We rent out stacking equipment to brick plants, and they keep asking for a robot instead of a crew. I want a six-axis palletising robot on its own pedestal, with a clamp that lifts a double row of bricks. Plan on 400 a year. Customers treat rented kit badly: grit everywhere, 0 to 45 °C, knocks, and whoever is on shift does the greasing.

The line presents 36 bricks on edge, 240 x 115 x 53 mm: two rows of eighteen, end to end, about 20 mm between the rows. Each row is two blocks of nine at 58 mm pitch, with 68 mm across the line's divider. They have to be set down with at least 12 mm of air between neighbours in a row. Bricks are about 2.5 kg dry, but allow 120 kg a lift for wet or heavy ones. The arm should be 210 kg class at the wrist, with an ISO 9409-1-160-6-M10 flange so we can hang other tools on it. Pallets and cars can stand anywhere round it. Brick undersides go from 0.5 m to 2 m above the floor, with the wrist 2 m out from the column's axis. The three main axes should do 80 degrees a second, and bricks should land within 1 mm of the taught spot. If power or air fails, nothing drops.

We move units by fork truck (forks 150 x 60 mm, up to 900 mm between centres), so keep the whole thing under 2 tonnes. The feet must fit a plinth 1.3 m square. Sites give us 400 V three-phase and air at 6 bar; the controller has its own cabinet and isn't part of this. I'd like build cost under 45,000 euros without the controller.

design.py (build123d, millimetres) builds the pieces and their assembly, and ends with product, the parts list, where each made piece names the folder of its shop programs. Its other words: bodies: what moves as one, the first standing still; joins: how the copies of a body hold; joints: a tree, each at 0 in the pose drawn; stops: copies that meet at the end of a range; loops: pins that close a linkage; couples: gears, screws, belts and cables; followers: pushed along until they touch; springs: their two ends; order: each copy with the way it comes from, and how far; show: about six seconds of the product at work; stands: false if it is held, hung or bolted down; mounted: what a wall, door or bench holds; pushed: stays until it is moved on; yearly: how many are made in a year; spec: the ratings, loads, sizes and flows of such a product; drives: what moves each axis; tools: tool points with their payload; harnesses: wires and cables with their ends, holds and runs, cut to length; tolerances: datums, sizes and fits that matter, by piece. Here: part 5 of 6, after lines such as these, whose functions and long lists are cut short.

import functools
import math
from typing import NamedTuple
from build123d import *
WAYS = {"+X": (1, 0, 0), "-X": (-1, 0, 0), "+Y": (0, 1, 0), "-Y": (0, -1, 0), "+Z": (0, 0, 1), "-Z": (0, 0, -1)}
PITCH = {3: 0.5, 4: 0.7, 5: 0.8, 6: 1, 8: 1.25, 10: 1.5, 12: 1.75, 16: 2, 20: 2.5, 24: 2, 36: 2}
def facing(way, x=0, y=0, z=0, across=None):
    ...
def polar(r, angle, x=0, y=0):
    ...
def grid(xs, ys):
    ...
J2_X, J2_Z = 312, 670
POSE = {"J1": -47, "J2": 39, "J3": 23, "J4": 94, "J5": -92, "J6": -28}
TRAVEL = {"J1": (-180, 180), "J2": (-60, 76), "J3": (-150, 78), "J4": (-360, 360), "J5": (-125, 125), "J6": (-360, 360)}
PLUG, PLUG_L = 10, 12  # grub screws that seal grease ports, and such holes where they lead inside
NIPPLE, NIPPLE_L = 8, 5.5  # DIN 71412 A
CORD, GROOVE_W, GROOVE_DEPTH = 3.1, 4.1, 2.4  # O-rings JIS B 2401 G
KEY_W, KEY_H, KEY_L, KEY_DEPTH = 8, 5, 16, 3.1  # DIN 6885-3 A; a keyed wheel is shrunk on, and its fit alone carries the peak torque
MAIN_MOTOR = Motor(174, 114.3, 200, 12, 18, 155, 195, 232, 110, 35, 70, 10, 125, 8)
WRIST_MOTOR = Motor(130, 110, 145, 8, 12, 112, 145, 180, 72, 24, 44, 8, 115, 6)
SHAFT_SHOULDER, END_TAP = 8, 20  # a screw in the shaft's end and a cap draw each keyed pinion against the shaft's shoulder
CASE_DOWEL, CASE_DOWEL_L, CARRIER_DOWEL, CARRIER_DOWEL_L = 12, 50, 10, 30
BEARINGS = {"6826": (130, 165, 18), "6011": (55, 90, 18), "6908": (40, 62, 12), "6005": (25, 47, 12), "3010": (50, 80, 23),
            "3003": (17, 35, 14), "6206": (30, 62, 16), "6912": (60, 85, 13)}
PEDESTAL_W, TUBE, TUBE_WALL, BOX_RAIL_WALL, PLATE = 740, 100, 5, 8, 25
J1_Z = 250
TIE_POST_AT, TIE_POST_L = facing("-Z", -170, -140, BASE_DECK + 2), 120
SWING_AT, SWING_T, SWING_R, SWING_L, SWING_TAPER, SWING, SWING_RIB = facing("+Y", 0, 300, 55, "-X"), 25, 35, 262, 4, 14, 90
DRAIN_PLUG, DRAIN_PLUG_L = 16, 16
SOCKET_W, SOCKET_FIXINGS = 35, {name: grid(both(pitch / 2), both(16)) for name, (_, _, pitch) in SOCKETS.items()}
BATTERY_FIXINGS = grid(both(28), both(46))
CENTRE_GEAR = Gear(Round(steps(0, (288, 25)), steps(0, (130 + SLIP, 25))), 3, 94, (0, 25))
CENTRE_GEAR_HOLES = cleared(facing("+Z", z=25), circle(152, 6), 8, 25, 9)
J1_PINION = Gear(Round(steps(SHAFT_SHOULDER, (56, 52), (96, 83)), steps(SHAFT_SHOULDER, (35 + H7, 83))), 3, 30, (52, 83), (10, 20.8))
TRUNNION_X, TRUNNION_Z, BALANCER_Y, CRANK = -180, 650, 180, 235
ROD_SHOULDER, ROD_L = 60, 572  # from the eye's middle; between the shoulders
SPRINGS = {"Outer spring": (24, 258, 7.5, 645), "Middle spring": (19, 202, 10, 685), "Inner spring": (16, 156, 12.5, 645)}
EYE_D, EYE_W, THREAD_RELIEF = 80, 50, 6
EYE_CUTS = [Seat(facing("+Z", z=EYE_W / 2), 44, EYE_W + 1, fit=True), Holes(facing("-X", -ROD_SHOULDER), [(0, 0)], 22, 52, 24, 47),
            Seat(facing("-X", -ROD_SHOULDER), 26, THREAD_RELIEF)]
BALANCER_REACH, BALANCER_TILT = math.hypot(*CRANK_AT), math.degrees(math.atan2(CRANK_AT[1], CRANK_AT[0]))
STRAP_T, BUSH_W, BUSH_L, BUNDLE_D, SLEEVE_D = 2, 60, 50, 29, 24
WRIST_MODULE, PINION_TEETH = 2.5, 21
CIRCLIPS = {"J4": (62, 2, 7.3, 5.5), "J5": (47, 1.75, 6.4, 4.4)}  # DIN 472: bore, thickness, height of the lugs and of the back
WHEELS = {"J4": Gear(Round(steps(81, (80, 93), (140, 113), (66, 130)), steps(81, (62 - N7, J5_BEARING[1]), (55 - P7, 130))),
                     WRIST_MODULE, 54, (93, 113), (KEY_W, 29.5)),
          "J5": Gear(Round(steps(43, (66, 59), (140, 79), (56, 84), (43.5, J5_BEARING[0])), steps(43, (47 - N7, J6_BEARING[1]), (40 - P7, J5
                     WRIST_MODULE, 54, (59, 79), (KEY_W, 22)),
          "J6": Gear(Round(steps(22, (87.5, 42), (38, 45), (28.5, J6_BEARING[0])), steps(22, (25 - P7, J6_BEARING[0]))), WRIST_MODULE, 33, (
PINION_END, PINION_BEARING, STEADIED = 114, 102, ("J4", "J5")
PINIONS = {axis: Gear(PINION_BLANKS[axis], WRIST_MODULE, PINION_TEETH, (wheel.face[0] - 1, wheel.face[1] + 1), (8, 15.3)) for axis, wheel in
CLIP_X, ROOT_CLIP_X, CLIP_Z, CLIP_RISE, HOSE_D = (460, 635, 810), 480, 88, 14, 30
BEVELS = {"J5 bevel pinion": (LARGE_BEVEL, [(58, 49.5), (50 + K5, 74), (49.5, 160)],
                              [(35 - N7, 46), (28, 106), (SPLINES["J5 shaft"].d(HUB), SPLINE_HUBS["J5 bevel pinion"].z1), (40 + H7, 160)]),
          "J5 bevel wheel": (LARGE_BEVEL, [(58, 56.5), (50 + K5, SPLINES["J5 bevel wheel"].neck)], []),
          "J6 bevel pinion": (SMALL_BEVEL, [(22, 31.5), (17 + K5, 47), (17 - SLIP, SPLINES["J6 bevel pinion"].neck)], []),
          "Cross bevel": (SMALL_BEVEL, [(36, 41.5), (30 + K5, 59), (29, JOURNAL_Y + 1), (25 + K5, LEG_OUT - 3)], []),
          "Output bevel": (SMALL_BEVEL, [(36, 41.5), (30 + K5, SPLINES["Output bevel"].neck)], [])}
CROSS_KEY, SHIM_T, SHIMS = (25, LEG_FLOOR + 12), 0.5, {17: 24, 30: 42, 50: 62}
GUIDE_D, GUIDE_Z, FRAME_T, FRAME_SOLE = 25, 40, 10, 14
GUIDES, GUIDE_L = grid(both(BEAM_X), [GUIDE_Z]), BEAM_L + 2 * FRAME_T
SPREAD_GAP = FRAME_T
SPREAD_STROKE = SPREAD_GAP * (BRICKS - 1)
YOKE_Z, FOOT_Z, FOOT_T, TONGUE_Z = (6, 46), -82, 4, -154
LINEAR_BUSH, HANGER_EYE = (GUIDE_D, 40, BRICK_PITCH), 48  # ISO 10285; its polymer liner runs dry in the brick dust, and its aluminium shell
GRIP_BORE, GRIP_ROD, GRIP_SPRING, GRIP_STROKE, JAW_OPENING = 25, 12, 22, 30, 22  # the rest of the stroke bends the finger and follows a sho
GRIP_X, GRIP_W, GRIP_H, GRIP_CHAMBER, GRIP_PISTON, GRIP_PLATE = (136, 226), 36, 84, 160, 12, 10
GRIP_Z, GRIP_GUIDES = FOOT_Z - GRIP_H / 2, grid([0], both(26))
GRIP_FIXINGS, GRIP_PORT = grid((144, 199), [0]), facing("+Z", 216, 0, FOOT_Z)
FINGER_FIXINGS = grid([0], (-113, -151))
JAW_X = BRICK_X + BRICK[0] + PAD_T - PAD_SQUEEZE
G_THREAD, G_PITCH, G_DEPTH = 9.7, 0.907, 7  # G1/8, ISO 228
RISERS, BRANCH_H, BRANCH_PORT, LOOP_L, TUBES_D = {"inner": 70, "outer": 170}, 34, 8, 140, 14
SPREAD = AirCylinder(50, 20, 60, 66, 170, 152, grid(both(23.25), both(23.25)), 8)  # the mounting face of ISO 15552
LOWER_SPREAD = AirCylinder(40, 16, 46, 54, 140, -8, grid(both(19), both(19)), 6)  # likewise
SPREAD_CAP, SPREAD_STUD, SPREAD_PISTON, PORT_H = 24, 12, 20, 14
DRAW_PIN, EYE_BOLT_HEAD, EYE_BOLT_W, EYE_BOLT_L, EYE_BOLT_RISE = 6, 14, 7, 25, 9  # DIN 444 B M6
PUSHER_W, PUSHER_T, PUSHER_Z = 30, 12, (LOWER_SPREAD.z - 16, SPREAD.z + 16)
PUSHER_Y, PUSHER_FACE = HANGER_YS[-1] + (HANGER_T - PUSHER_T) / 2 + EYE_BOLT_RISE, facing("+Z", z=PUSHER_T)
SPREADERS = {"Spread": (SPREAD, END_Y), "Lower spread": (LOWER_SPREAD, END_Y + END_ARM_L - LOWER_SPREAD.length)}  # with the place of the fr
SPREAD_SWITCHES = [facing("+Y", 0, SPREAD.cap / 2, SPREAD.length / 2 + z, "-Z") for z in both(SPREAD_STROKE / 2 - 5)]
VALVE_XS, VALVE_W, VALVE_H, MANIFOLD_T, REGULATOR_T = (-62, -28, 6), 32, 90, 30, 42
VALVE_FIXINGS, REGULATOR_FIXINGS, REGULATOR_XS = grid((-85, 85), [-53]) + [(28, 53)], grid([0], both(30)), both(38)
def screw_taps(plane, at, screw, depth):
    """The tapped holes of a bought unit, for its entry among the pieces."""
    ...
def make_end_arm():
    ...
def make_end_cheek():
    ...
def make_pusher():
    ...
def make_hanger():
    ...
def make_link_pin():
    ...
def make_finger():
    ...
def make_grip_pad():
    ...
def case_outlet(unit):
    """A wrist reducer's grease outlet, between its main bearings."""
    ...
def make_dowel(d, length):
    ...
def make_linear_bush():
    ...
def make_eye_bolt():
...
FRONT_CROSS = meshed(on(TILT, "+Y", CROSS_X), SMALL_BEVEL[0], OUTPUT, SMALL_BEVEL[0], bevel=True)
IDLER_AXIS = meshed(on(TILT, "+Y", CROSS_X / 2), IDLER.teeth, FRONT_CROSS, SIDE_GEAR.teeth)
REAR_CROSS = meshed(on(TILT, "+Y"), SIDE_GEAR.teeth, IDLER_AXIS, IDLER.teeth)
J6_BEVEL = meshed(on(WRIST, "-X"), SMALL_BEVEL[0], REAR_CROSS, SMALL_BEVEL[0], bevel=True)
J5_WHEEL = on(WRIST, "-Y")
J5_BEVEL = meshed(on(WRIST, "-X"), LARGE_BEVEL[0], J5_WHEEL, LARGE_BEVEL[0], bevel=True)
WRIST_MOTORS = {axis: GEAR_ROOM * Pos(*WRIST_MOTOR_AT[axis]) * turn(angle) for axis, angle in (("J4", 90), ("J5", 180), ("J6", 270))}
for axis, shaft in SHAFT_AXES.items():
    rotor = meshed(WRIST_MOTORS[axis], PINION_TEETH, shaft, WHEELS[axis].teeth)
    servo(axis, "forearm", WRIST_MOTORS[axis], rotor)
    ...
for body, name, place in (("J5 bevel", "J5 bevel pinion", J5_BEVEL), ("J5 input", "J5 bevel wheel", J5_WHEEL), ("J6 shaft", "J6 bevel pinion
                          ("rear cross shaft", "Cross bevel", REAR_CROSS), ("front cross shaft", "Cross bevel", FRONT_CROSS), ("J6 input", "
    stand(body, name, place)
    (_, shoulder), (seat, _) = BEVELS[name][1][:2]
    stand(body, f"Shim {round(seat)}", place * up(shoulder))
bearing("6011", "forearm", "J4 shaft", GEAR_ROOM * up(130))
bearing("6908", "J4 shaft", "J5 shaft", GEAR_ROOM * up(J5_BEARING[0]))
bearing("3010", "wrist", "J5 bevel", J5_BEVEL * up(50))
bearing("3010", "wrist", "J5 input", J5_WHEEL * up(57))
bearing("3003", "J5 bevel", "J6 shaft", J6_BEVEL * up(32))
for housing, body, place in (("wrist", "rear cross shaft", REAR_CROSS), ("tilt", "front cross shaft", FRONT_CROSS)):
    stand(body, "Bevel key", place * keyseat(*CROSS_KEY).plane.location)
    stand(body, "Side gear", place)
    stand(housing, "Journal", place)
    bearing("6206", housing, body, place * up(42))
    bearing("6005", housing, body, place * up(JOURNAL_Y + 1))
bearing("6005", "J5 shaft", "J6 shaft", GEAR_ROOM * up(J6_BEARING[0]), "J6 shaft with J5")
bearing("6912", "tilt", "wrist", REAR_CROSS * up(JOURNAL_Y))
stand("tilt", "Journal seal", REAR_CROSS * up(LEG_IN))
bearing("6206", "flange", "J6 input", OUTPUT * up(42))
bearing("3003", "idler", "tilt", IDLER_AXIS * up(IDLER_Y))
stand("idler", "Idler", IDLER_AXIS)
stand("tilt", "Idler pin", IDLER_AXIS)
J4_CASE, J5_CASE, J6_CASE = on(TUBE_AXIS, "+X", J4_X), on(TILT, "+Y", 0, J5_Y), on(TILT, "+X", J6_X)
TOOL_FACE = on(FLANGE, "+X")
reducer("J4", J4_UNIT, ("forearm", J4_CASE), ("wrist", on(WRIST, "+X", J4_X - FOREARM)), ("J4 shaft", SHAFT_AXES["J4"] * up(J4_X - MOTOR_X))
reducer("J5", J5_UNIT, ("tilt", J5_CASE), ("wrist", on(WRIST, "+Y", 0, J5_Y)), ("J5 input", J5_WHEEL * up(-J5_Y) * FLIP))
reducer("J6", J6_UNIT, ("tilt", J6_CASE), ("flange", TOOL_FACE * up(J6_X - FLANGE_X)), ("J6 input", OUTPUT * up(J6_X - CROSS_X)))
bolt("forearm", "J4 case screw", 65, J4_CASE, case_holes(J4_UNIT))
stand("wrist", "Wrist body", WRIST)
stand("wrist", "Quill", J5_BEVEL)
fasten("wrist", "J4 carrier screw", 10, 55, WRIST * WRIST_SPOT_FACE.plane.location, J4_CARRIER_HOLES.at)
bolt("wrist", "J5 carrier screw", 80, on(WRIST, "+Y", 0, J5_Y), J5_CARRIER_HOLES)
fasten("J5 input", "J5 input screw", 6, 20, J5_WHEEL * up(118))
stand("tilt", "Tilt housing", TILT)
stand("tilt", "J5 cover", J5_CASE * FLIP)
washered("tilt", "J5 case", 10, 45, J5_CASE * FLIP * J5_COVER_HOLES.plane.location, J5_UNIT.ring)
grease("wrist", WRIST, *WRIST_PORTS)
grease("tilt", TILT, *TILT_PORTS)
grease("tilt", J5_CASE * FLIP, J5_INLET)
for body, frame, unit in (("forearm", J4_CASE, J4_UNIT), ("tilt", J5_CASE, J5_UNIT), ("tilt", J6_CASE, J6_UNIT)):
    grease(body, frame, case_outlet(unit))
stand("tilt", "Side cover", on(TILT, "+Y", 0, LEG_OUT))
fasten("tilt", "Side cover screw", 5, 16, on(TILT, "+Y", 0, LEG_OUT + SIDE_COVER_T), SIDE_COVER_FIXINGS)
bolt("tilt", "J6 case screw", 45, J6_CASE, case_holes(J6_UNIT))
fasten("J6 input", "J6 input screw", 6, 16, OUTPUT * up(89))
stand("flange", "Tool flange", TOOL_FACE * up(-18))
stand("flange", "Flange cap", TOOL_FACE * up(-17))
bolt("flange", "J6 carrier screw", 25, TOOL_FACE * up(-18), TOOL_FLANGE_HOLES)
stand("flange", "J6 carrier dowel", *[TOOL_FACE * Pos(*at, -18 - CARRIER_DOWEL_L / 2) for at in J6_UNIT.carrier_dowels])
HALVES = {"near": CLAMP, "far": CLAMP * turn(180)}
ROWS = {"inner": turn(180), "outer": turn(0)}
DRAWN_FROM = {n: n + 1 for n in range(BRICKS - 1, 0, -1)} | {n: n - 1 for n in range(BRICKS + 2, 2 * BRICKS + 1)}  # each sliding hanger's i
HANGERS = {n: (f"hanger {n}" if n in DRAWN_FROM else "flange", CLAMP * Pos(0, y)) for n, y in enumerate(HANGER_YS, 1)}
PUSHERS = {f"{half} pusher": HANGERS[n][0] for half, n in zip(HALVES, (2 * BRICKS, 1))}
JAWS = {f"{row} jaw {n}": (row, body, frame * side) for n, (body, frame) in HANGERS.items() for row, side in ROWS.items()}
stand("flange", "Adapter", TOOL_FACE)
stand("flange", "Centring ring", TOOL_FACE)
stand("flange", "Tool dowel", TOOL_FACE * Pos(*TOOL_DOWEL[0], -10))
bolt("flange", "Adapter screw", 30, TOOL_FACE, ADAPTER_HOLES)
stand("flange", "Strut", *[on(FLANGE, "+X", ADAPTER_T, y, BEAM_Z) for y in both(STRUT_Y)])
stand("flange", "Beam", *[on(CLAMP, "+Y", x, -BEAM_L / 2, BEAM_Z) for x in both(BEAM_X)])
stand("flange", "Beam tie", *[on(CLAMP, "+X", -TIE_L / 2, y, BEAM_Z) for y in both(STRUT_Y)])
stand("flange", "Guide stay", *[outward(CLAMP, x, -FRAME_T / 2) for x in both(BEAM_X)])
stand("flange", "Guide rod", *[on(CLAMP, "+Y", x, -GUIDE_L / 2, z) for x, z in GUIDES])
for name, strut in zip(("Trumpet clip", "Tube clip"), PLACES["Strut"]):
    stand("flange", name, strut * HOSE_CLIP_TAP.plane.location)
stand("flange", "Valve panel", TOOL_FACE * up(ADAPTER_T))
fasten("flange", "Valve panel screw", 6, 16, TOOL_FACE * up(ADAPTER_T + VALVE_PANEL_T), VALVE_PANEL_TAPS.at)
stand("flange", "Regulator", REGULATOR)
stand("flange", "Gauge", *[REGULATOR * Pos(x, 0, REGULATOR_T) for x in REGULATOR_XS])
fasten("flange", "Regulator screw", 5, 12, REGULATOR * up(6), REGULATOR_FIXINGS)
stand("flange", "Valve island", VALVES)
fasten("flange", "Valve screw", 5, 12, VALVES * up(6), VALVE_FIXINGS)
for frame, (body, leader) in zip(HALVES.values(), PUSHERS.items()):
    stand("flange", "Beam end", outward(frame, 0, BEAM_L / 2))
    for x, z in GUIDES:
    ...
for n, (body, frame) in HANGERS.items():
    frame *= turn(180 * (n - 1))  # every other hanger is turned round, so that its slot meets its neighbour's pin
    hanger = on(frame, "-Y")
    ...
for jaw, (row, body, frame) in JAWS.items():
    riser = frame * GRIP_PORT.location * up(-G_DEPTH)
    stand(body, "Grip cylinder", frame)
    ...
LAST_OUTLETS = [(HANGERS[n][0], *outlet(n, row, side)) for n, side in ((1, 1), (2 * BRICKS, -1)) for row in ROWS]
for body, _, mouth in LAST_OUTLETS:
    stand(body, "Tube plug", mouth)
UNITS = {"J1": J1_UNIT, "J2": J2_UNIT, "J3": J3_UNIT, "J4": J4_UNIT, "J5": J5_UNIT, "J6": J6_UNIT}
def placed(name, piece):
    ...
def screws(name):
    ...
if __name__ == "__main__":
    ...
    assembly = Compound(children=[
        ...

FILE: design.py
        *placed("End arm", make_end_arm()),  # End arm
        *placed("End cheek", make_end_cheek()),  # End cheek
        *screws("End arm screw"),  # End arm screw
        *screws("End cheek screw"),  # End cheek screw
        *placed("Spread cylinder", make_spread_cylinder(SPREAD)),  # Spread cylinder
        *placed("Spread rod", make_spread_rod(*SPREADERS["Spread"])),  # Spread rod
        *screws("Spread cylinder screw"),  # Spread cylinder screw
        *placed("Lower spread cylinder", make_spread_cylinder(LOWER_SPREAD)),  # Lower spread cylinder
        *placed("Lower spread rod", make_spread_rod(*SPREADERS["Lower spread"])),  # Lower spread rod
        *screws("Lower spread cylinder screw"),  # Lower spread cylinder screw
        *placed("Cylinder switch", make_cylinder_switch()),  # Cylinder switch
        *screws("Switch screw"),  # Switch screw
        *placed("Pusher", make_pusher()),  # Pusher
        *placed("Eye bolt", make_eye_bolt()),  # Eye bolt
        *placed("Draw pin", make_dowel(DRAW_PIN, PUSHER_W)),  # Draw pin
        *placed("Hanger", make_hanger()),  # Hanger
        *placed("Linear bush", make_linear_bush()),  # Linear bush
        *placed("Link pin", make_link_pin()),  # Link pin
        *screws("Link screw"),  # Link screw
        *placed("Grip cylinder", make_grip_cylinder()),  # Grip cylinder
        *placed("Grip slide", make_grip_slide()),  # Grip slide
        *screws("Grip cylinder screw"),  # Grip cylinder screw
        *placed("Inner riser", make_riser("inner")),  # Inner riser
        *placed("Outer riser", make_riser("outer")),  # Outer riser
        *placed("Branch fitting", make_branch_fitting()),  # Branch fitting
        *placed("Tube plug", make_tube_plug()),  # Tube plug
        *placed("Finger", make_finger()),  # Finger
        *screws("Finger screw"),  # Finger screw
        *placed("Grip pad", make_grip_pad()),  # Grip pad
        *placed("Brick", make_brick()),  # Brick
    ])

# ---------------------------------------------------------------- pieces

YELLOW, BLUE, DARK, ORANGE = "#f5dc1e paint", "#1f6fd0 paint", "#4b5250 paint", "#f0b428 paint"
IRON, DUCTILE, CAST_ALLOY, ALLOY = "cast iron", "ductile iron", "aluminium A356", "aluminium 6061-T6"  # the A356 is aged to T6
MILD, THIN, GEAR_STEEL, C45, TOUGH = "mild steel S235", "steel DC01", "case-hardening steel 16MnCr5", "steel C45", "alloy steel 42CrMo4"
MADE = [
    (MILD, BLUE, ["Leg", "Rail", "Box rail", "Post", "Top plate"]),
    (MILD, "#a8837f paint", ["Foot plate"]),
    (MILD, "black paint", ["Fork pocket"]),
    ("structural steel S355", "black paint", ["Fork plate"]),
    ("structural steel S355", DARK, ["Swing stop"]),
    (MILD, YELLOW, ["Balancer plate", "Balancer cover", "Arm cover", "Elbow bracket"]),
    (MILD, "zinc steel", ["Cable pipe", "Base panel", "Base floor", "Elbow panel"]),
    (MILD, ORANGE, ["Adapter", "Strut", "Beam", "Beam tie", "Beam end", "Guide stay"]),
    (THIN, YELLOW, ["Shoulder hood", "Elbow hood", "Cable strap"]),
    (DUCTILE, DARK, ["Base"]),  # its buttresses outlast the J1 stop
    (IRON, YELLOW, ["Table", "Balancer can"]),
    (DUCTILE, YELLOW, ["Turret", "Lower arm", "Wrist body", "Tilt housing"]),
    (CAST_ALLOY, YELLOW, ["Elbow housing", "Forearm"]),
    (ALLOY, YELLOW, ["Motor plate", "Side cover", "J5 cover"]),
    (ALLOY, "aluminium", ["End bracket", "End arm", "End cheek", "Valve panel"]),
    ("aluminium A380", "aluminium", ["Hanger"]),
    (C45, "zinc steel", ["Pusher"]),
    ("free-cutting steel 11SMnPb30", "zinc steel", ["Link pin"]),
    (GEAR_STEEL, "steel", ["Centre gear", "J1 pinion", "Side gear", "Idler", "Pinion pin", *BEVELS, *[f"{axis} {gear}" for axis in WHEELS for gear in ("wheel", "pinion")]]),
    (C45, "steel", ["Quill", "Bearing spacer", "Centring ring", "Journal", "Idler pin", "Spring seat", "J4 shaft", "J5 shaft", "J6 shaft"]),
    (TOUGH, "blackened steel", ["Tool flange", "Trunnion", "Crank pin", "Rod eye"]),
    (TOUGH, "steel", ["J1 pinion cap", "Pinion cap"]),
    (TOUGH, "chrome", ["Balancer rod"]),
    ("phosphor bronze", "bronze", ["Guide bush"]),
    ("acetal (POM)", "white plastic", ["Pipe bush"]),
    ("spring steel", "blackened steel", list(SPRINGS)),
    ("spring steel", "#94948c steel", ["Finger"]),
    ("rubber NR", "#b4b0a4 rubber", ["Grip pad"]),
    ("FR4", "green plastic", ["Encoder board"])]
PIECES = {name: {"folder": name.lower().replace(" ", "_"), "material": material, "finish": finish} for material, finish, names in MADE for name in names}
PIECES |= {name: {"bought": f"ISO4762 M{size}x{length} 12.9 with locking patch", "finish": "blackened steel"} for name, (size, length) in SCREWS.items()}
# Serrated heads without patch bond the sockets' shells to the zinc-plated panel, and the panel to the base
PIECES |= {name: {"bought": "ISO4762 M{}x{} with serrated head".format(*SCREWS[name]), "finish": "zinc steel"} for name in ("Earth screw", "Panel screw", "Socket screw")}


def buy(name, what, finish, grams, material="steel", threads=()):
    PIECES[name] = {"bought": what, "finish": finish, "material": material, "grams": grams} | ({"threads": list(threads)} if threads else {})


def thread(male, d, pitch, z0, z1, x=0):
    return {"male": male, "d": d, "pitch": pitch, "from": [x, 0, z0], "to": [x, 0, z1]}


PIECES["Balancer rod"]["threads"] = [thread(True, 24, 2, 34, 4), thread(True, 36, 2, -ROD_L - 56, -ROD_L - 18)]
PIECES["Rod eye"]["threads"] = screw_taps(EYE_CUTS[1].plane.offset(-THREAD_RELIEF), [(0, 0)], 24, EYE_CUTS[1].thread - THREAD_RELIEF)
MOTOR_RPM, EFFICIENCY, AIR_MPA, SPREAD_MPA, OVERLOAD = 4000, 0.85, 0.6, 0.25, 2.5
# reduction; N m allowed in starting and stopping, 2.5 times the rating; grams of case, carrier, one main bearing and input gear
REDUCERS = {"J1": (80, 9800, 35000, 45000, 1600, 7000), "J2": (266, 15500, 15000, 40000, 1000, 1600), "J3": (250, 12250, 10000, 29000, 800, 1600),
            "J4": (78, 4000, 8000, 9500, 450, 1000), "J5": (78, 4000, 4200, 10500, 450, 400), "J6": (80, 3000, 4800, 6000, 350, 210)}
for axis, (ratio, most, *grams) in REDUCERS.items():
    unit = UNITS[axis]
    what = f"RV cycloidal reducer {unit.d} mm {ratio}:1, {'hollow shaft' if axis in ('J1', 'J4') else 'compact N type'}, rated {round(most / OVERLOAD)} N m"
    taps = screw_taps(facing("-Z"), unit.ring, 12, unit.flange) if axis == "J1" else []
    if axis in WHEELS:
        taps = screw_taps(case_outlet(unit).plane, [(0, 0)], PLUG, case_outlet(unit).thread)
    buy(f"{axis} reducer case", what, "black paint", grams[0], threads=taps)
    buy(f"{axis} reducer carrier", what, "blackened steel", grams[1],
        threads=[tap for at, size in unit.taps if axis != "J5" for tap in screw_taps(facing("+Z", z=unit.out), at, size, 2 * size)])
    buy(f"{axis} main bearing", what, "steel", grams[2])
    buy(f"{axis} lip seal", what, "black rubber", unit.carrier // 3, "rubber FKM")
    buy(f"{axis} input gear", what, "steel", grams[3], threads=screw_taps(facing("-Z", z=-75), CENTRE_GEAR_HOLES.at, 8, 13) if axis == "J1" else ())
for kind, motor, rating, grams in (("Main", MAIN_MOTOR, "5.5 kW 30 N m 20 A", 26000), ("Wrist", WRIST_MOTOR, "2.7 kW 12 N m 8 A", 11000)):
    buy(f"{kind} motor O-ring", f"O-ring {motor.o_ring}x{CORD}", "black rubber", 5, "rubber FKM")
    what = f"AC servo motor 400 V {rating} at stall, {MOTOR_RPM} rpm, with 90 V brake and absolute encoder"
    buy(f"{kind} motor stator", what, "black paint", round(0.58 * grams))
    buy(f"{kind} motor rotor", what, "steel", round(0.22 * grams),
        threads=[thread(False, motor.end_screw, PITCH[motor.end_screw], motor.reach, motor.reach - END_TAP)])
    buy(f"{kind} motor bearing", what, "steel", round(0.01 * grams))
    buy(f"{kind} motor brake", what, "black paint", round(0.15 * grams))
    buy(f"{kind} motor encoder", what, "#c8202a plastic", round(0.03 * grams), "PBT-GF30")
for size, (inside, outside, width) in BEARINGS.items():
    what = f"{'double-row angular contact' if size[0] == '3' else 'deep groove'} ball bearing {size}-2RS C3 {inside}x{outside}x{width}"
    for part, share in (("inner ring", 0.38), ("balls", 0.06), ("outer ring", 0.56)):
        buy(f"Bearing {size} {part}", what, "steel", round(share * 0.0042 * (outside ** 2 - inside ** 2) * width))
buy("Pinion bearing", "drawn cup needle bearing HK2512 25x32x12", "steel", 20)
buy("Pipe seal", "radial shaft seal 100x120x10", "black rubber", 60, "rubber FKM")
buy("Flange cap", "sealing end cap 60x8", "black rubber", 35, "rubber NBR")
buy("Bearing retainer", "washer ISO 7094 6.6x22x2", "zinc steel", 5)
buy("Forearm washer", "hardened washer EN 14399-5 13x24x3", "blackened steel", 7)
buy("J5 case washer", "hardened washer ISO 7089 10.5x20x2 300 HV", "blackened steel", 4)
for name, size, length, grams in (("Hole plug", PLUG, PLUG_L, 5), ("Port plug", PLUG, PLUG_L, 5), ("Drain plug", DRAIN_PLUG, DRAIN_PLUG_L, 18)):
    buy(name, f"set screw ISO 4026 M{size}x{length} with sealing and locking patch", "blackened steel" if name == "Hole plug" else "zinc steel", grams,
        threads=[thread(True, size, PITCH[size], length, 0)])
buy("Grease nipple", "grease nipple DIN 71412 A M8", "zinc steel", 4, threads=[thread(True, NIPPLE, PITCH[NIPPLE], 0, -NIPPLE_L)])
buy("Trunnion bush", "bronze plain bush 40 E7 x48x20 with grease groove", "bronze", 92, "phosphor bronze")
buy("Eye bush", "bronze plain bush 36 E7 x44x42 with grease groove", "bronze", 180, "phosphor bronze")
buy("Trunnion seal", "dust lip seal 40x48x4", "black rubber", 4, "rubber NBR")
buy("Eye seal", "dust lip seal 36x44x4", "black rubber", 4, "rubber NBR")
buy("Rod wiper", "rod wiper seal 50x58x5 with steel case", "black rubber", 6, "rubber NBR")
buy("Shaft seal", "radial shaft seal 55x72x8", "black rubber", 25, "rubber FKM")
buy("Root seal", "radial shaft seal 58x80x8", "black rubber", 32, "rubber FKM")
buy("Journal seal", "radial shaft seal 62x80x7 with dust lip", "black rubber", 26, "rubber FKM")
for name in ("Shaft key", "Bevel key"):
    buy(name, f"parallel key DIN 6885-3 A {KEY_W}x{KEY_H}x{KEY_L}", "steel", 4)
for (axis, (d, t, *_)), grams in zip(CIRCLIPS.items(), (12, 6)):
    buy(f"{axis} wheel circlip", f"circlip for bores DIN 472 {d}x{t}", "blackened steel", grams, "spring steel")
    PIECES[f"{axis} wheel circlip"]["flexible"] = True
for d, outside in SHIMS.items():
    buy(f"Shim {d}", f"shim ring DIN 988 {d}x{outside}x{SHIM_T}", "steel", round(d / 12))
buy("Guide rod washer", "washer ISO 7094 11x34x3", "zinc steel", 19)
buy("Seat nut", "hexagon lock nut M36x2", "zinc steel", 380, threads=[thread(False, 36, 2, 0, 29)])
buy("Stop buffer", "polyurethane buffer 50x16, 60 Shore D, with M10 stud", "black rubber", 70, "TPU", [thread(True, 10, 1.5, 0, -15)])
buy("Elbow buffer", "polyurethane buffer 25x16, 60 Shore D, with M8 stud", "black rubber", 20, "TPU", [thread(True, 8, 1.25, 0, -12)])
buy("Jack screw", "eye screw M20x215", "#7a4a32 paint", 750, threads=[thread(True, 20, 2.5, 100, -PLATE)])
buy("Junction box", "steel wall box 460x300x210 with door and lock", "#e2dfcf paint", 5600)
buy("Box door", "steel wall box 460x300x210 with door and lock", "#e2dfcf paint", 2100)
for name, what, grams in (("Panel socket", "24 B with six modules: 12 poles 40 A 830 V, 12 poles 16 A 500 V, 12 poles 10 A 250 V", 380), ("Signal socket", "6 B, 24 poles 10 A 250 V", 190)):
    buy(name, f"heavy-duty panel socket size {what}, earth contact on its shell", "grey paint", grams, "aluminium A380", screw_taps(facing("-Z"), SOCKET_FIXINGS[name], 4, 6))
buy("Tie post", f"hexagon spacer M6x{TIE_POST_L} male-female", "zinc steel", 80, threads=[thread(True, 6, 1, 0, -10)])
buy("Swing stop screw", "shoulder screw ISO 7379 20x25 M16 with locking patch", "blackened steel", 165, threads=[thread(True, 16, 2, 0, -22)])
buy("Battery box", "panel battery case with four D cells 6 V", "black plastic", 700, "ABS", screw_taps(facing("-Z"), BATTERY_FIXINGS, 4, 8))
for name, what, size, grams in (("Air union", "bulkhead push-in union for 10 mm hose", 20, 45), ("Tool socket", "M12 17-pole panel socket with solder cups", 16, 25)):
    buy(name, what, "nickel", grams, "brass C360", [thread(True, size, 1.5, 0, -16)])
    buy(f"{name} nut", f"lock nut M{size}x1.5", "nickel", 8, "brass C360", [thread(False, size, 1.5, 0, 5)])
buy("Board spacer", "hexagon spacer M3x25 male-female", "brass", 5, "brass C360", [thread(False, 3, 0.5, 0, 10), thread(True, 3, 0.5, 25, 31)])
for name, d, grams in (("Cable bush", BUNDLE_D, 215), ("Sleeve bush", SLEEVE_D, 225)):
    buy(name, f"split rubber bush {d} mm", "#8a8a8e rubber", grams, "rubber NBR")
for name, d, grams in (("Hose clip", HOSE_D, 140), ("Tube clip", TUBES_D, 70)):
    buy(name, f"hinged conduit clip {d} mm with M8 stud", "zinc steel", grams, threads=[thread(True, 8, 1.25, 0, -10)])
buy("Trumpet clip", f"hinged conduit clip {HOSE_D} mm with bell mouth and M8 stud", "zinc steel", 320, threads=[thread(True, 8, 1.25, 0, -10)])
buy("Guide rod", f"hardened chromed hollow shaft {GUIDE_D} f7 x 15.6 x {GUIDE_L}, end plugs tapped M10", "chrome", 3950,
    threads=[thread(False, 10, 1.5, 0, 25), thread(False, 10, 1.5, GUIDE_L, GUIDE_L - 25)])
for (name, (unit, y)), grams in zip(SPREADERS.items(), ((950, 480), (520, 390))):
    what = f"air cylinder bore {unit.bore} stroke {SPREAD_STROKE}, cushioned, magnetic piston, rod end M{SPREAD_STUD}, with swivel fittings"
    taps = [tap for face in (facing("-Z"), facing("+Z", z=unit.length)) for tap in screw_taps(face, unit.fixings, unit.screw, 16)]
    buy(f"{name} cylinder", what, "aluminium", grams[0], ALLOY, taps + [tap for seat in SPREAD_SWITCHES if unit is SPREAD for tap in screw_taps(seat, [(0, 0)], 3, 5)])
    buy(f"{name} rod", what, "chrome", grams[1], threads=[thread(True, SPREAD_STUD, PITCH[SPREAD_STUD], PUSHER_Y + PUSHER_T - y, PUSHER_Y - y)])

what = f"guided air cylinder bore {GRIP_BORE} stroke {GRIP_STROKE}, single-acting, spring extends, two rods in sealed ball bushes"
buy("Grip cylinder", what, "aluminium", 430, ALLOY,
    [*screw_taps(Plane.XY.offset(FOOT_Z), GRIP_FIXINGS, 6, 9), thread(False, G_THREAD, G_PITCH, FOOT_Z, FOOT_Z - G_DEPTH - 1, GRIP_PORT.origin.X)])
buy("Grip slide", what, "steel", 300, threads=screw_taps(facing("+X", JAW_X), FINGER_FIXINGS, 5, GRIP_PLATE))
buy("Eye bolt", f"eye bolt DIN 444 B M6x{EYE_BOLT_L} with locking patch", "zinc steel", 10, threads=[thread(True, 6, 1, -EYE_BOLT_HEAD / 2, -EYE_BOLT_L)])
for row, length in RISERS.items():
    buy(f"{row.title()} riser", f"aluminium pipe nipple G1/8 x {length}", "aluminium", round(length / 8), ALLOY,
        [thread(True, G_THREAD, G_PITCH, *ends) for ends in ((G_DEPTH + 2, 0), (length - G_DEPTH - 2, length))])
buy("Branch fitting", "push-in Y fitting, G1/8 female to two 6 mm hoses", "#d8d8d0 plastic", 18, "PBT-GF30", [thread(False, G_THREAD, G_PITCH, 0, G_DEPTH + 1)])
buy("Tube plug", "blanking plug for a push-in fitting", "blue plastic", 1, "PA6")
buy("Linear bush", "linear bush {}x{}x{} with dry-running polymer liner, anodised shell for pressing in".format(*LINEAR_BUSH), "#77776f aluminium", 100, ALLOY)
what = "valve island 24 V 3 W, three bistable double-solenoid valves in two pressure zones, check valves, pressure switches, input block 4 x M8 with AND logic"
buy("Valve island", what, "white plastic", 1700, ALLOY)
buy("Cylinder switch", "magnetic cylinder sensor 24 V PNP, with lead and M8 plug", "black plastic", 12, "PA6")
buy("Regulator", "twin air pressure regulator G1/4 with common inlet", "white plastic", 560, ALLOY,
    [thread(False, G_THREAD, G_PITCH, REGULATOR_T, REGULATOR_T - G_DEPTH - 1, x) for x in REGULATOR_XS])
buy("Gauge", "pressure gauge 50 mm, 1 MPa, G1/8 at the back", "chrome", 70, threads=[thread(True, G_THREAD, G_PITCH, 0, -G_DEPTH)])
buy("Brick", "fly-ash brick 240x115x53", "#bdb8a8 paint", 2500, "ceramic")
PIECES["Brick"]["prop"] = True
PIECES |= {"Tool dowel": {"bought": "ISO2338 10x20"}, "Table dowel": {"bought": "ISO2338 12x28"}, "Plate dowel": {"bought": "ISO2338 8x30"},
           "Draw pin": {"bought": f"ISO2338 {DRAW_PIN}x{PUSHER_W}"}}
buy("J3 case dowel", f"hardened dowel pin ISO 8735 {CASE_DOWEL} m6 x {CASE_DOWEL_L}", "steel", 42)
buy("J6 carrier dowel", f"hardened dowel pin ISO 8735 {CARRIER_DOWEL} m6 x {CARRIER_DOWEL_L}", "steel", 17)


def copies(name, *numbers):
    return [f"{name}-{number}" for number in numbers or range(1, len(PLACES[name]) + 1)]


def rings(size, number=1):
    return [f"Bearing {size} {part}-{number}" for part in ("outer ring", "inner ring", "balls")]


# ---------------------------------------------------------------- joins

WELDS = [(f"Leg-{leg}", f"Foot plate-{foot}") for leg, foot in ((1, 2), (2, 1), (3, 1), (4, 2))]
WELDS += [(rail, f"Leg-{(side + end) % 4 + 1}") for rail, (side, _) in zip(copies("Rail"), RAILS) for end in (0, 1)]
WELDS += grid(copies("Box rail"), copies("Leg", 1, 2)) + grid(copies("Leg") + copies("Post"), ["Top plate-1"])
WELDS += [*zip(copies("Post"), ["Box rail-2", *copies("Rail")[-3:]]), *zip(copies("Fork pocket"), copies("Fork plate"))]
WELDS += grid(copies("Strut"), ["Adapter-1", "Beam-1"])
WELDS += [*grid(copies("Beam tie") + copies("Beam end"), copies("Beam")), *zip(copies("Guide stay"), copies("Beam"))]
# bearing, its number, what holds its outer ring, what its inner ring sits on
SEATS = [("6826", 1, "Turret-1", "J1 input gear-1"), ("6011", 1, "Forearm-1", "J4 shaft-1"), ("6908", 1, "J4 wheel-1", "J5 shaft-1"),
         ("6005", 3, "J5 wheel-1", "J6 shaft-1"), ("3010", 1, "Quill-1", "J5 bevel pinion-1"), ("3010", 2, "Wrist body-1", "J5 bevel wheel-1"),
         ("3003", 1, "J5 bevel pinion-1", "J6 bevel pinion-1"), ("3003", 2, "Idler-1", "Idler pin-1"), ("6912", 1, "Tilt housing-1", "Journal-1"),
         ("6206", 1, "Wrist body-1", "Cross bevel-1"), ("6206", 2, "Tilt housing-1", "Cross bevel-2"), ("6206", 3, "J6 reducer carrier-1", "Output bevel-1"),
         ("6005", 1, "Journal-1", "Cross bevel-1"), ("6005", 2, "Journal-2", "Cross bevel-2")]
SHUT_IN = [rings(*bearing)[0] for bearing in (("6826", 1), ("3010", 2), ("6206", 1), ("6206", 2))]  # outer rings that slide in
PRESSED = [pair for size, number, *holders in SEATS for pair in zip(rings(size, number), holders) if pair[0] not in SHUT_IN]
PRESSED += [("Flange cap-1", "Tool flange-1"), ("Journal-1", "Wrist body-1"), ("Journal-2", "Tilt housing-1"),
            ("Idler pin-1", "Tilt housing-1"), ("Pipe seal-1", "Turret-1"), ("Guide bush-1", "Balancer plate-1"), ("Eye bush-1", "Rod eye-1"),
            ("Tool dowel-1", "Tool flange-1"), ("Centring ring-1", "Adapter-1"), *grid(copies("Pinion pin"), ["Elbow housing-1"]),
            *zip(copies("Side gear"), copies("Cross bevel")), *grid(copies("Trunnion bush") + copies("Trunnion seal"), ["Balancer can-1"]),
            *grid(copies("Eye seal"), ["Rod eye-1"]), ("Rod wiper-1", "Guide bush-1"), ("Shaft seal-1", "Forearm-1"), ("Table dowel-1", "Table-1"),
            *grid(copies("Plate dowel"), ["Elbow housing-1"])]
PRESSED += [(f"{axis} wheel-1", f"{axis} shaft-1") for axis in WHEELS]
PRESSED += grid(copies("J3 case dowel"), ["J3 reducer case-1", "Elbow housing-1"]) + grid(copies("J6 carrier dowel"), ["Tool flange-1", "J6 reducer carrier-1"])
PRESSED += [("Root seal-1", "Forearm-1"), ("Journal seal-1", "Tilt housing-1")]
PRESSED += zip(copies("Pinion bearing"), [f"{axis} pinion-1" for axis in STEADIED])
PRESSED += [(bush, f"Hanger-{i // len(GUIDES) + 1}") for i, bush in enumerate(copies("Linear bush"))]
PRESSED += zip(copies("Draw pin"), copies("Pusher"))
PRESSED += [(plug, f"Branch fitting-{number}") for plug, (_, number, _) in zip(copies("Tube plug"), LAST_OUTLETS)]
MIDDLE_FINGERS, JAW_FINGERS = copies("Finger")[:len(HANGERS)], copies("Finger")[len(HANGERS):]
GLUED = list(zip(copies("Grip pad"), [name for name in MIDDLE_FINGERS for _ in ROWS] + JAW_FINGERS))
SNAPPED = grid(copies("Pipe bush"), ["Cable pipe-1"]) + [(f"{axis} wheel circlip-1", f"{axis} wheel-1") for axis in CIRCLIPS]
JOINS = [[*pair, how] for how, pairs in (("weld", WELDS), ("press", PRESSED), ("glue", GLUED), ("snap", SNAPPED)) for pair in pairs]


# ---------------------------------------------------------------- joints and drives

def hinge(name, carrier, body, axis):
    joint = {"name": name, "type": "hinge", "on": carrier, "moves": body, "at": point(axis), "axis": way(axis, z=1)}
    return joint | ({"range": [end - POSE[name] for end in TRAVEL[name]]} if name in TRAVEL else {})


def slide(body, carrier, axis, travel):
    return {"name": body, "type": "slide", "on": carrier, "moves": body, "at": point(axis), "axis": way(axis, z=1), "range": travel}


def couple(follower, driver, ratio, *between):
    return {"follows": follower, "drive": driver, "ratio": ratio, "between": list(between)}


def reduced(follower, axis, sign, output):
    return couple(follower, axis, sign * REDUCERS[axis][0], f"{axis} input gear-1", f"{axis} reducer {output}-1") | {"unit": True}


def rod_travel(j2):
    return round(math.hypot(*polar(CRANK, 180 - j2, J2_X - TRUNNION_X, J2_Z - TRUNNION_Z)) - BALANCER_REACH)


BALANCER_SWING = 31
# The drives of J5 and J6 pass through the axes before them and turn with these too. The shares add up in hinges in series,
# named "with"
# J1, J2 and J3 meet their hard stops within a degree past the controller's limits
JOINTS = [
    hinge("J1", "base", "turret", TURRET * up(J1_Z)),
    hinge("J2", "turret", "lower arm", SHOULDER),
    hinge("J3", "lower arm", "forearm", DRUM),
    hinge("J4", "forearm", "wrist", J4_CASE),
    hinge("J5", "wrist", "tilt", J5_CASE),
    hinge("J6", "tilt", "flange", J6_CASE),
    hinge("swing stop", "base", "swing stop", BASE * SWING_AT.location) | {"range": [0, 2 * SWING], "holds_by": "load"},
    hinge("balancer", "turret", "balancer", on(BALANCER, "+Y")) | {"range": [math.floor(BALANCER_TILT - BALANCER_SWING), math.ceil(BALANCER_TILT + BALANCER_SWING)]},
    slide("balancer rod", "balancer", CAN_MOUTH, [rod_travel(0) - 1, rod_travel(TRAVEL["J2"][1]) + 1]),
    *[hinge(body, carrier, body, axis) for body, carrier, axis in (
        ("centre gear", "turret", CENTRE), ("J1 rotor", "turret", J1_MOTOR * FLIP), ("J2 rotor", "turret", J2_MOTOR), ("J3 rotor", "forearm", J3_MOTOR),
        ("J4 shaft", "forearm", GEAR_ROOM), ("J4 rotor", "forearm", WRIST_MOTORS["J4"]),
        ("J5 input", "wrist", J5_WHEEL), ("J5 bevel", "wrist", J5_BEVEL * FLIP), ("J5 shaft", "wrist", GEAR_ROOM),
        ("J5 rotor with J4", "forearm", WRIST_MOTORS["J5"]), ("J5 rotor", "J5 rotor with J4", WRIST_MOTORS["J5"]),
        ("J6 input", "tilt", OUTPUT), ("front cross shaft", "tilt", FRONT_CROSS), ("idler", "tilt", IDLER_AXIS), ("rear cross shaft", "tilt", REAR_CROSS),
        ("J6 shaft with J5", "wrist", GEAR_ROOM), ("J6 shaft", "J6 shaft with J5", GEAR_ROOM), ("J6 rotor with J4", "forearm", WRIST_MOTORS["J6"]),
        ("J6 rotor with J5", "J6 rotor with J4", WRIST_MOTORS["J6"]), ("J6 rotor", "J6 rotor with J5", WRIST_MOTORS["J6"]))],
    *[slide(body, "flange", cylinder, [0, SPREAD_STROKE]) for body, cylinder in zip(PUSHERS, PLACES["Spread cylinder"])],
    *[slide(HANGERS[n][0], HANGERS[inner][0], on(HANGERS[n][1], "+Y" if n > inner else "-Y", z=GUIDE_Z), [0, SPREAD_GAP]) for n, inner in DRAWN_FROM.items()],
    *[slide(jaw, body, on(frame, "+X", GRIP_X[1], 0, GRIP_Z), [0, JAW_OPENING]) for jaw, (_, body, frame) in JAWS.items()]]
LOOPS = [{"between": ["balancer rod", "lower arm"], "at": point(ROD), "axis": way(ROD, y=1)}]
LOOPS += [{"between": list(pair), "at": point(eye), "axis": way(eye, x=1)} for pair, eye in zip(PUSHERS.items(), PLACES["Eye bolt"])]
FIRST_STAGE = {"J1": CENTRE_GEAR.teeth / J1_PINION.teeth, "J2": 1, "J3": 1} | {axis: wheel.teeth / PINION_TEETH for axis, wheel in WHEELS.items()}
COUPLES = [
    reduced("centre gear", "J1", 1, "carrier"),
    couple("J1 rotor", "centre gear", -FIRST_STAGE["J1"], "J1 pinion-1", "Centre gear-1"),
    reduced("J2 rotor", "J2", 1, "carrier"),
    reduced("J3 rotor", "J3", -1, "carrier"),
    reduced("J4 shaft", "J4", -1, "carrier"),
    reduced("J5 input", "J5", -1, "case"),
    couple("J5 bevel", "J5 input", 1, "J5 bevel pinion-1", "J5 bevel wheel-1"),
    couple("J5 shaft", "J5 bevel", 1, "J5 shaft-1", "J5 bevel pinion-1"),
    reduced("J6 input", "J6", 1, "carrier"),
    couple("front cross shaft", "J6 input", -1, "Cross bevel-2", "Output bevel-1"),
    couple("idler", "front cross shaft", -1, "Idler-1", "Side gear-2"),
    couple("rear cross shaft", "idler", -1, "Side gear-1", "Idler-1"),
    couple("J6 shaft", "rear cross shaft", 1, "J6 bevel pinion-1", "Cross bevel-1"),
    *[couple(f"{axis} rotor", f"{axis} shaft", -FIRST_STAGE[axis], f"{axis} pinion-1", f"{axis} wheel-1") for axis in WHEELS],
    couple("J6 shaft with J5", "J5", 1, "J6 bevel pinion-1", "Cross bevel-1"),
    *[couple(f"{axis} rotor with {other}", driver, -FIRST_STAGE[axis], f"{axis} pinion-1", f"{axis} wheel-1")
      for axis, other, driver in (("J5", "J4", "J4"), ("J6", "J4", "J4"), ("J6", "J5", "J6 shaft with J5"))]]
MOTORS = {"J1": ("Main", 1, 30), "J2": ("Main", 2, 30), "J3": ("Main", 3, 30), "J4": ("Wrist", 1, 12), "J5": ("Wrist", 2, 12), "J6": ("Wrist", 3, 12)}
# The balancer gives J2 up to 6100 N m, which leaves its drive about 6400 N m at most to hold with the rated load: 28 N m and 19 A at the motor.
# "rated" is the lesser of the reducer's rating and what the motor holds through it without end.
# "peak" is the amplifier's current limit, set to what the reducer allows.
DRIVES = []

for axis, (kind, number, torque) in MOTORS.items():
    ratio = REDUCERS[axis][0] * FIRST_STAGE[axis]
    rated = round(min(torque * ratio * EFFICIENCY, REDUCERS[axis][1] / OVERLOAD))
    DRIVES.append({"joint": axis, "by": [f"{kind} motor stator-{number}", f"{kind} motor rotor-{number}"], "rated": rated,
                   "peak": REDUCERS[axis][1], "speed": round(6 * MOTOR_RPM / ratio), "brake": True}
                  | {"J5": {"with": "J4"}, "J6": {"with": "J5"}}.get(axis, {}))
# With rubber on dusty brick (friction 0.4) a jaw's pull holds five times its brick's share of the rated load.
for joints, pull, cylinders, rods in (
        (PUSHERS, SPREAD_MPA * math.pi * (SPREAD.bore ** 2 - SPREAD.rod ** 2) / 4, "Spread cylinder", "Spread rod"),  # the lower cylinder's share comes on top
        (JAWS, AIR_MPA * math.pi * (GRIP_BORE ** 2 - GRIP_ROD ** 2) / 4 - GRIP_SPRING, "Grip cylinder", "Grip slide")):
    DRIVES += [{"joint": joint, "by": by, "rated": round(pull), "peak": round(pull), "speed": 200} for joint, *by in zip(joints, copies(cylinders), copies(rods))]


# ---------------------------------------------------------------- order of assembly

def put(what, frame=None, side="+Z", travel=100):
    """One step: a piece's copies, a copy, a group or a list of copies comes from that side of the frame."""
    names = what if isinstance(what, list) else copies(what) if what in PLACES else [what]
    return [{"put": names} | ({"from": way(frame, *WAYS[side]), "travel": travel} if frame else {})]


def fit(name, *numbers, side="+Z", travel=None):
    """Steps that bring copies in along their own axes, those of one direction together."""
    travel, batches = travel or (SCREWS[name][1] + 5 if name in SCREWS else 60), {}
    for copy in copies(name, *numbers):
        place = PLACES[name][int(copy.rpartition("-")[2]) - 1]
        batches.setdefault(tuple(way(place, *WAYS[side])), []).append(copy)
    return [{"put": names, "from": list(side), "travel": travel} for side, names in batches.items()]


def led(names, frame, *moves):
    """One step with several straight moves in the frame, from the copies' place outward."""
    return [{"put": names, "path": [[round(a - b, 3) for a, b in zip(point(frame, *move), point(frame))] for move in moves]}]


def group(name, *parts):
    return [{"group": name, "steps": sum(parts, [])}]


def unit_parts(axis):
    return [copy for part in ("reducer case", "reducer carrier", "main bearing", "lip seal", "input gear") for copy in copies(f"{axis} {part}")]


def motor_steps(axis, frame):
    kind, number, _ = MOTORS[axis]
    parts = [f"{kind} motor {part}-{number}" for part in ("stator", "rotor", "brake", "encoder")] + copies(f"{kind} motor bearing", *batch(number, 2))
    name = "J1 pinion" if axis == "J1" else "Pinion"
    pinion_steps = [put(f"{axis} pinion", frame), *[fit(f"{name} {part}", number, travel=100) for part in ("cap", "screw")]] if axis in GEARED else []
    if axis in STEADIED:
        pinion_steps.append(fit("Pinion bearing", number))
    return (group(f"{axis} motor", put(parts), fit(f"{kind} motor O-ring", number, travel=80), *pinion_steps)
            + put(f"@{axis} motor", frame, "-Z", 130) + fit(f"{axis} motor screw") + ([] if axis in GEARED else fit(f"{axis} input screw", travel=100)))


def batch(number, size):
    return range((number - 1) * size + 1, number * size + 1)


def cross_shaft(number):
    """The shaft is pressed home by its journal's bare end; its gear goes on afterwards, warmed."""
    steps = [put(f"Cross bevel-{number}"), fit("Shim 30", number, travel=100), put(rings("6206", number), TILT, "+Y"), fit("Journal", number),
             put(rings("6005", number), TILT, "+Y")]
    return (group(f"cross shaft {number}", *steps) + put(f"@cross shaft {number}", TILT, "+Y", 120)
            + (fit("Journal seal") + put(rings("6912"), TILT, "+Y") if number == 1 else [])
            + led(copies("Bevel key", number), PLACES["Bevel key"][number - 1], (0, 0, 8), (40, 0, 0)) + fit("Side gear", number))


def finger_steps(name):
    """A finger gets its pads before it is screwed on."""
    number = copies("Finger").index(name) + 1
    face, pads = PLACES["Finger"][number - 1], [pad for pad, carrier in GLUED if carrier == name]
    return (group(f"finger {number}", put(name), *[put(pad, face, side, 20) for pad, side in zip(pads[::-1], ("-Z", "+Z"))])
            + put(f"@finger {number}", face, travel=20) + fit("Finger screw", *batch(number, 2)))


def hanger_steps(n):
    """A hanger is fitted out on the bench, and its slot is hooked onto the last one's pin from below."""
    jaws = batch(n, len(ROWS))
    link = [fit("Link pin", n), fit("Link screw", n)] if n + 1 in HANGERS else []
    return group(f"hanger {n}", put(f"Hanger-{n}"), fit("Linear bush", *jaws), *link, finger_steps(MIDDLE_FINGERS[n - 1]),
                 *[put([f"Grip cylinder-{jaw}", f"Grip slide-{jaw}"], CLAMP, "-Z", 30) for jaw in jaws],
                 led(copies("Grip cylinder screw", *batch(n, 4)), CLAMP, (0, 0, 16), (0, 40, 0)),
                 *[finger_steps(JAW_FINGERS[jaw - 1]) for jaw in jaws], *[fit(f"{row.title()} riser", n, travel=20) for row in ROWS],
                 fit("Branch fitting", *jaws, travel=20)) + put(f"@hanger {n}", CLAMP if n > 1 else None, "-Z", 30)


def end_unit(number, frame):
    """The cylinders go onto the end unit while their rods are screwed into the pusher."""
    upper, lower = ([f"{name} {part}-{number}" for part in ("cylinder", "rod")] for name in SPREADERS)
    two, four = batch(number, 2), batch(number, 4)
    return sum([put(upper, frame, "+Y", 130), put(lower, frame, "+Y", 130), fit("End cheek", number), fit("End cheek screw", *two),
                fit("Spread cylinder screw", *four), fit("Lower spread cylinder screw", *four), fit("Cylinder switch", *two, travel=20), fit("Switch screw", *two)], [])


def from_below(names, *last):
    """In through the pedestal's open side, and up through its top plate."""
    return led(names, FLOOR, *last, (0, 0, -450), (700, 0, 0))


def into_base(names):
    return from_below(names, (0, 0, -90), (-80, 0, 0))


def under_balancer(names):
    return led(names, TURRET, (0, 0, 65), (-65, -245, 0), (0, 0, 700))


def bulkheads(number):
    return sum((fit(name, number) + fit(f"{name} nut", number, travel=20) for name in ("Air union", "Tool socket")), [])


GEARED = ["J1", *PINIONS]
BUSHES = copies("Cable bush") + copies("Sleeve bush")
ORDER = sum([
    put("Foot plate"), fit("Leg"), fit("Rail", side="-X", travel=120), put("Box rail", FLOOR, "-Y", 120), fit("Post"), fit("Top plate"), fit("Jack screw"),
    group("base", put("Base"), fit("Hole plug", *batch(1, 4)), fit("Drain plug"), put(unit_parts("J1"), BASE), fit("J1 carrier screw"),
          fit("Cable pipe", side="-Z", travel=420), fit("Pipe screw"),
          fit("Board spacer", side="-Z"), fit("Encoder board"), fit("Board screw"), fit("Tie post"), fit("Swing stop"), fit("Swing stop screw")),
    put("@base", BASE), fit("Anchor bolt"), fit("Earth screw"),
    *[group(f"fork {n}", put(f"Fork plate-{n}"), put(f"Fork pocket-{n}", BASE)) + put(f"@fork {n}", BASE) for n in range(1, 5)], fit("Fork screw"),
    group("panel", put("Base panel"), fit("Panel socket"), fit("Signal socket"), fit("Battery box", travel=90), fit("Socket screw"), bulkheads(1)),
    fit("Table", travel=170), fit("J1 case screw"), fit("Hole plug", *batch(2, 4)), fit("Centre gear", travel=90), fit("Centre gear screw"),
    fit("Bearing spacer"), put(rings("6826"), TURRET), fit("Table dowel"),
    group("turret", put("Turret"), fit("Pipe seal", side="-Z"), fit("Stop buffer", travel=20)),
    put("@turret", TURRET), fit("Turret screw"), fit("Pipe bush", travel=40), motor_steps("J1", J1_MOTOR),
    put(unit_parts("J2"), SHOULDER, travel=140), fit("J2 case screw"), motor_steps("J2", J2_MOTOR),
    put("Lower arm", ARM, "+Y"), fit("J2 carrier screw"), fit("Elbow buffer", travel=20),
    group("balancer", put("Balancer plate"), fit("Guide bush", side="-Z"), fit("Rod wiper"), fit("Balancer rod", side="-Z", travel=300),
          fit("Rod eye", side="+X"), fit("Eye bush"), fit("Eye seal"), *[fit(name, side="-Z", travel=450) for name in reversed(SPRINGS)],
          fit("Spring seat", side="-Z", travel=90), fit("Seat nut"), put("Balancer can", BALANCER, "-X", 470), fit("Balancer plate screw"),
          fit("Trunnion bush"), fit("Trunnion seal"), fit("Balancer cover"), fit("Balancer cover screw")),
    put("@balancer", BALANCER, "-X", 600), fit("Trunnion", travel=90), fit("Trunnion screw"), fit("Crank pin", travel=120), fit("Crank pin screw"),
    group("elbow", put("Elbow housing"), fit("Pinion pin", side="-Z", travel=130), fit("Port plug", 2, 3, 4),
          put(unit_parts("J3"), DRUM), fit("J3 case screw"), fit("J3 case dowel"), motor_steps("J3", J3_MOTOR)),
    put("@elbow", ARM, "-Y"), fit("J3 outer screw"), fit("J3 inner screw"),
    group("forearm", put("Forearm"), fit("Root seal", side="-Z"), put(rings("6011"), GEAR_ROOM, "-Z"), fit("Bearing retainer"), fit("Retainer screw"),
          fit("J4 shaft", travel=800), fit("Shaft seal", travel=130), fit("Shaft key", 1), fit("J4 wheel", side="-Z"),
          put(rings("6908"), GEAR_ROOM, "-Z"), fit("J4 wheel circlip", side="-Z"), fit("J5 shaft", travel=850), fit("Shaft key", 2), fit("J5 wheel", side="-Z"),
          put(rings("6005", 3), GEAR_ROOM, "-Z"), fit("J5 wheel circlip", side="-Z"), fit("J6 shaft", travel=1050), fit("Shaft key", 3), fit("J6 wheel", side="-Z")),
    put("@forearm", GEAR_ROOM, travel=140),
    *[led(copies(f"Forearm {part}", *batch(half, 6)), TUBE_AXIS, (55, 0, 0), (0, 0, z)) for part in ("washer", "screw") for half, z in ((1, 160), (2, -160))],
    led(copies("Motor plate"), ELBOW, (-2, 0, 0), (0, 0, 330)), fit("Plate dowel", side="-Z"), fit("Motor plate screw"),
    *[motor_steps(axis, motor) for axis, motor in WRIST_MOTORS.items()],
    put(unit_parts("J4"), J4_CASE, travel=230), fit("J4 case screw"),
    group("wrist", put("Tilt housing"), put("Wrist body", TILT, "-X", 250),
          group("J5 wheel", put("J5 bevel wheel"), fit("Shim 50", 2), put(rings("3010", 2), J5_WHEEL)), put("@J5 wheel", J5_WHEEL),
          put(unit_parts("J5"), J5_WHEEL), fit("J5 carrier screw"), fit("J5 input screw", travel=60), fit("J5 cover"), fit("J5 case washer"), fit("J5 case screw"),
          cross_shaft(1), cross_shaft(2),
          group("idler", put("Idler"), put(rings("3003", 2), IDLER_AXIS), fit("Idler pin", side="-Z")), put("@idler", IDLER_AXIS),
          fit("Side cover"), fit("Side cover screw"),
          group("output", put("Output bevel"), fit("Shim 30", 3), put(rings("6206", 3), OUTPUT)),
          group("J6 reducer", put(unit_parts("J6")), put("@output", OUTPUT, "-Z"), fit("J6 input screw", travel=40)),
          put("@J6 reducer", OUTPUT), fit("J6 case screw"), fit("Tool flange"), fit("J6 carrier screw"), fit("J6 carrier dowel"),
          fit("Flange cap"), fit("Tool dowel"),
          group("J6 pinion", put("J6 bevel pinion"), fit("Shim 17", travel=150), put(rings("3003"), J6_BEVEL, travel=150)),
          group("quill", put("J5 bevel pinion"), fit("Shim 50", 1, travel=120), put(rings("3010"), J5_BEVEL, travel=120),
                put("@J6 pinion", J5_BEVEL, "-Z", 170), fit("Quill", travel=140)),
          put("@quill", J5_BEVEL, travel=260)),
    put("@wrist", J4_CASE, travel=160),
    *[led(copies("J4 carrier screw", *batch(half, 5)), WRIST, (70, 0, 0), (0, 0, z)) for half, z in ((1, 250), (2, -250))],
    fit("Elbow bracket"), fit("Elbow bracket screw"),
    # the clamps close once the harness lies in them
    *[step for number, way_in in ((1, into_base), (3, under_balancer)) for step in map(way_in, (
        [BUSHES[number - 1]], copies("Cable strap", number), copies("Strap screw", *batch(number, 2))))],
    *[put(BUSHES[number - 1], PLACES["Cable strap"][number - 1], travel=40) + fit("Cable strap", number, travel=65) for number in (2, 4, 5, 6)],
    fit("Strap screw", 3, 4, 7, 8, 9, 10), fit("Short strap screw"),
    put("@panel", PANEL), fit("Panel screw"), from_below(copies("Base floor")), from_below(copies("Floor screw")),
    group("elbow panel", put("Elbow panel"), bulkheads(2)), put("@elbow panel", CHIN, travel=30), fit("Elbow panel screw"),
    fit("Grease nipple", travel=15), fit("Port plug", 1, *range(5, 13), travel=15),
    fit("Grease plug"), fit("Arm cover"), fit("Arm cover screw"), fit("Shoulder hood", travel=200), fit("Shoulder hood screw"),
    fit("Elbow hood", travel=230), fit("Elbow hood screw"), fit("Hose clip"),
    group("hangers", *map(hanger_steps, HANGERS), fit("Tube plug", travel=20), fit("Eye bolt", travel=30), fit("Pusher", travel=30), fit("Draw pin", travel=35)),
    group("clamp", put("Adapter"), put("Strut", CLAMP, "+X"), put("Beam-1", CLAMP, "+X"), put("Beam tie", CLAMP, "+X"), put("Beam-2", CLAMP, "+X"),
          put("Guide stay", CLAMP, "-Z"), fit("Beam end"), fit("Trumpet clip"), fit("Tube clip"), fit("Centring ring", side="-Z"),
          fit("End bracket"), fit("End arm"), fit("End arm screw"),
          put("@hangers", CLAMP, "-Z", 150), fit("Guide rod", travel=GUIDE_L + 20), fit("Guide rod washer"), fit("Guide rod screw"),
          *[end_unit(number, frame) for number, frame in enumerate(HALVES.values(), 1)],
          fit("Valve panel", side="+X"), fit("Valve panel screw"), fit("Valve island"), fit("Valve screw"),
          fit("Regulator"), fit("Regulator screw"), fit("Gauge")),
    put("@clamp", TOOL_FACE, travel=30), led(copies("Adapter screw"), FLANGE, (40, 0, 0), (0, 0, -10), (0, -330, 0)),
    put(["Junction box-1"], BOX), fit("Box screw"), fit("Box door"),
    put("Brick", CLAMP, "-Z", 120)], [])

# ---------------------------------------------------------------- wiring
# The controller stands in a cabinet of its own; its stop circuit opens the contactors before the six-axis amplifier.
#   400 V three-phase, amplifier: laid out for the motors' stall current, 20 A each for J1 to J3 (46 A for a second; 40 A contacts, 6 mm2, 10 from the cabinet)
#       and 8 A each for J4 to J6 (19 A; 16 A contacts, 1.5 mm2, 2.5 from the cabinet); power socket, then a set of cores to each motor
#   90 V DC, brake outputs: 0.5 A a brake; the power socket's 10 A module, two cores of each set
#   5 V DC, encoder supply, 0.8 A on three pairs, and six data pairs: signal socket, encoder board, then one screened cable an encoder;
#       the supply's cores are 0.5 mm2 throughout, and the furthest encoder gets 4.88 V
#   6 V DC, four D cells, 1 mA: battery box, fuse and diode on the encoder board, the encoders' backup cores
#   24 V DC, tool outputs and inputs, 0.4 A on two pairs: tool sockets on base and elbow, valve island. Each valve has two coils and stays where it is
#       when the voltage fails. The island joins the switches of the two end units, and reports both ends of their stroke, the supply's pressure and each row's
#   earth: a core to each motor's frame, and a lead of its own to the screw on the base
#   air, 0.6 MPa: unions on base and elbow, twin regulator, valve island; a chain of loops along each half row, and two tubes at 0.25 MPa to each end unit


def socket(copy, by, frame, **more):
    return {"on": copy, "by": by, "at": point(frame), "out": way(frame, z=1), "row": way(frame, x=1), **more}


def hold(copy, frame, how="by"):
    return {how: copy, "at": point(frame), "along": way(frame, x=1)}


def via(frame, *spots):
    return [point(frame, *spot) for spot in spots]


def cable(kind, start, end, cores, first_pin=1, far_pin=1):
    """Cores are (net, colour, amps), pin to pin."""
    return {"kind": kind, "from": start, "to": end, "cores": [[net, str(first_pin + i), str(far_pin + i), colour, amps] for i, (net, colour, amps) in enumerate(cores)]}


def hose(d, bore, start, end, colour="black"):
    return {"kind": f"{colour} PU hose {d}x{bore}", "d": d, "from": start, "to": end}


def power_cores(number, axis):
    """A motor's cores: net, colour, amps, mm2, and the pin of the power socket."""
    amps, mm2 = (20, 6) if MOTORS[axis][0] == "Main" else (8, 1.5)
    phases = [(f"{axis}_{phase}", colour, amps) for phase, colour in zip("UVW", ("brown", "black", "grey"))] + [("PE", "green-yellow", 0)]
    brake = [(f"{axis}_BRAKE+", "red", 0.5), (f"{axis}_BRAKE-", "blue", 0.5)]
    return ([(*core, mm2, pin) for core, pin in zip(phases, batch(number, 4))]
            + [(*core, 0.5, 4 * len(MOTORS) + pin) for core, pin in zip(brake, batch(number, 2))])


def signal_cores(nets, amps):
    colours = ("red", "black", "white", "brown", "green", "yellow", "grey", "pink", "blue", "violet", "orange") * 2
    return [(net, colour, amps if net.endswith("V") else 0.02) for net, colour in zip(nets, colours)]


def encoder_cores(nets, amps):
    return [(net, f"{colour} 0.5 mm2" if net.endswith("V") else colour, load) for net, colour, load in signal_cores(nets, amps)]


def motor_end(axis, mouth, part, by):
    (kind, number, _), leaves = MOTORS[axis], LEAVES[axis]
    place = PLACES[f"{kind} motor stator"][number - 1] * mouth(MAIN_MOTOR if kind == "Main" else WRIST_MOTOR).location
    place = Plane(place.position, x_dir=leaves, z_dir=Plane(place).z_dir).location * turn(90)
    keyed = f"by a coding pin in way {6 + number}, which is blanked in the other wrist motors' sockets" if kind == "Wrist" else "by the length of its lead"
    return socket(f"{kind} motor {part}-{number}", by, place, exit=leaves, keyed=keyed)


POWER_CORES = {axis: power_cores(number, axis) for number, axis in enumerate(MOTORS, 1)}
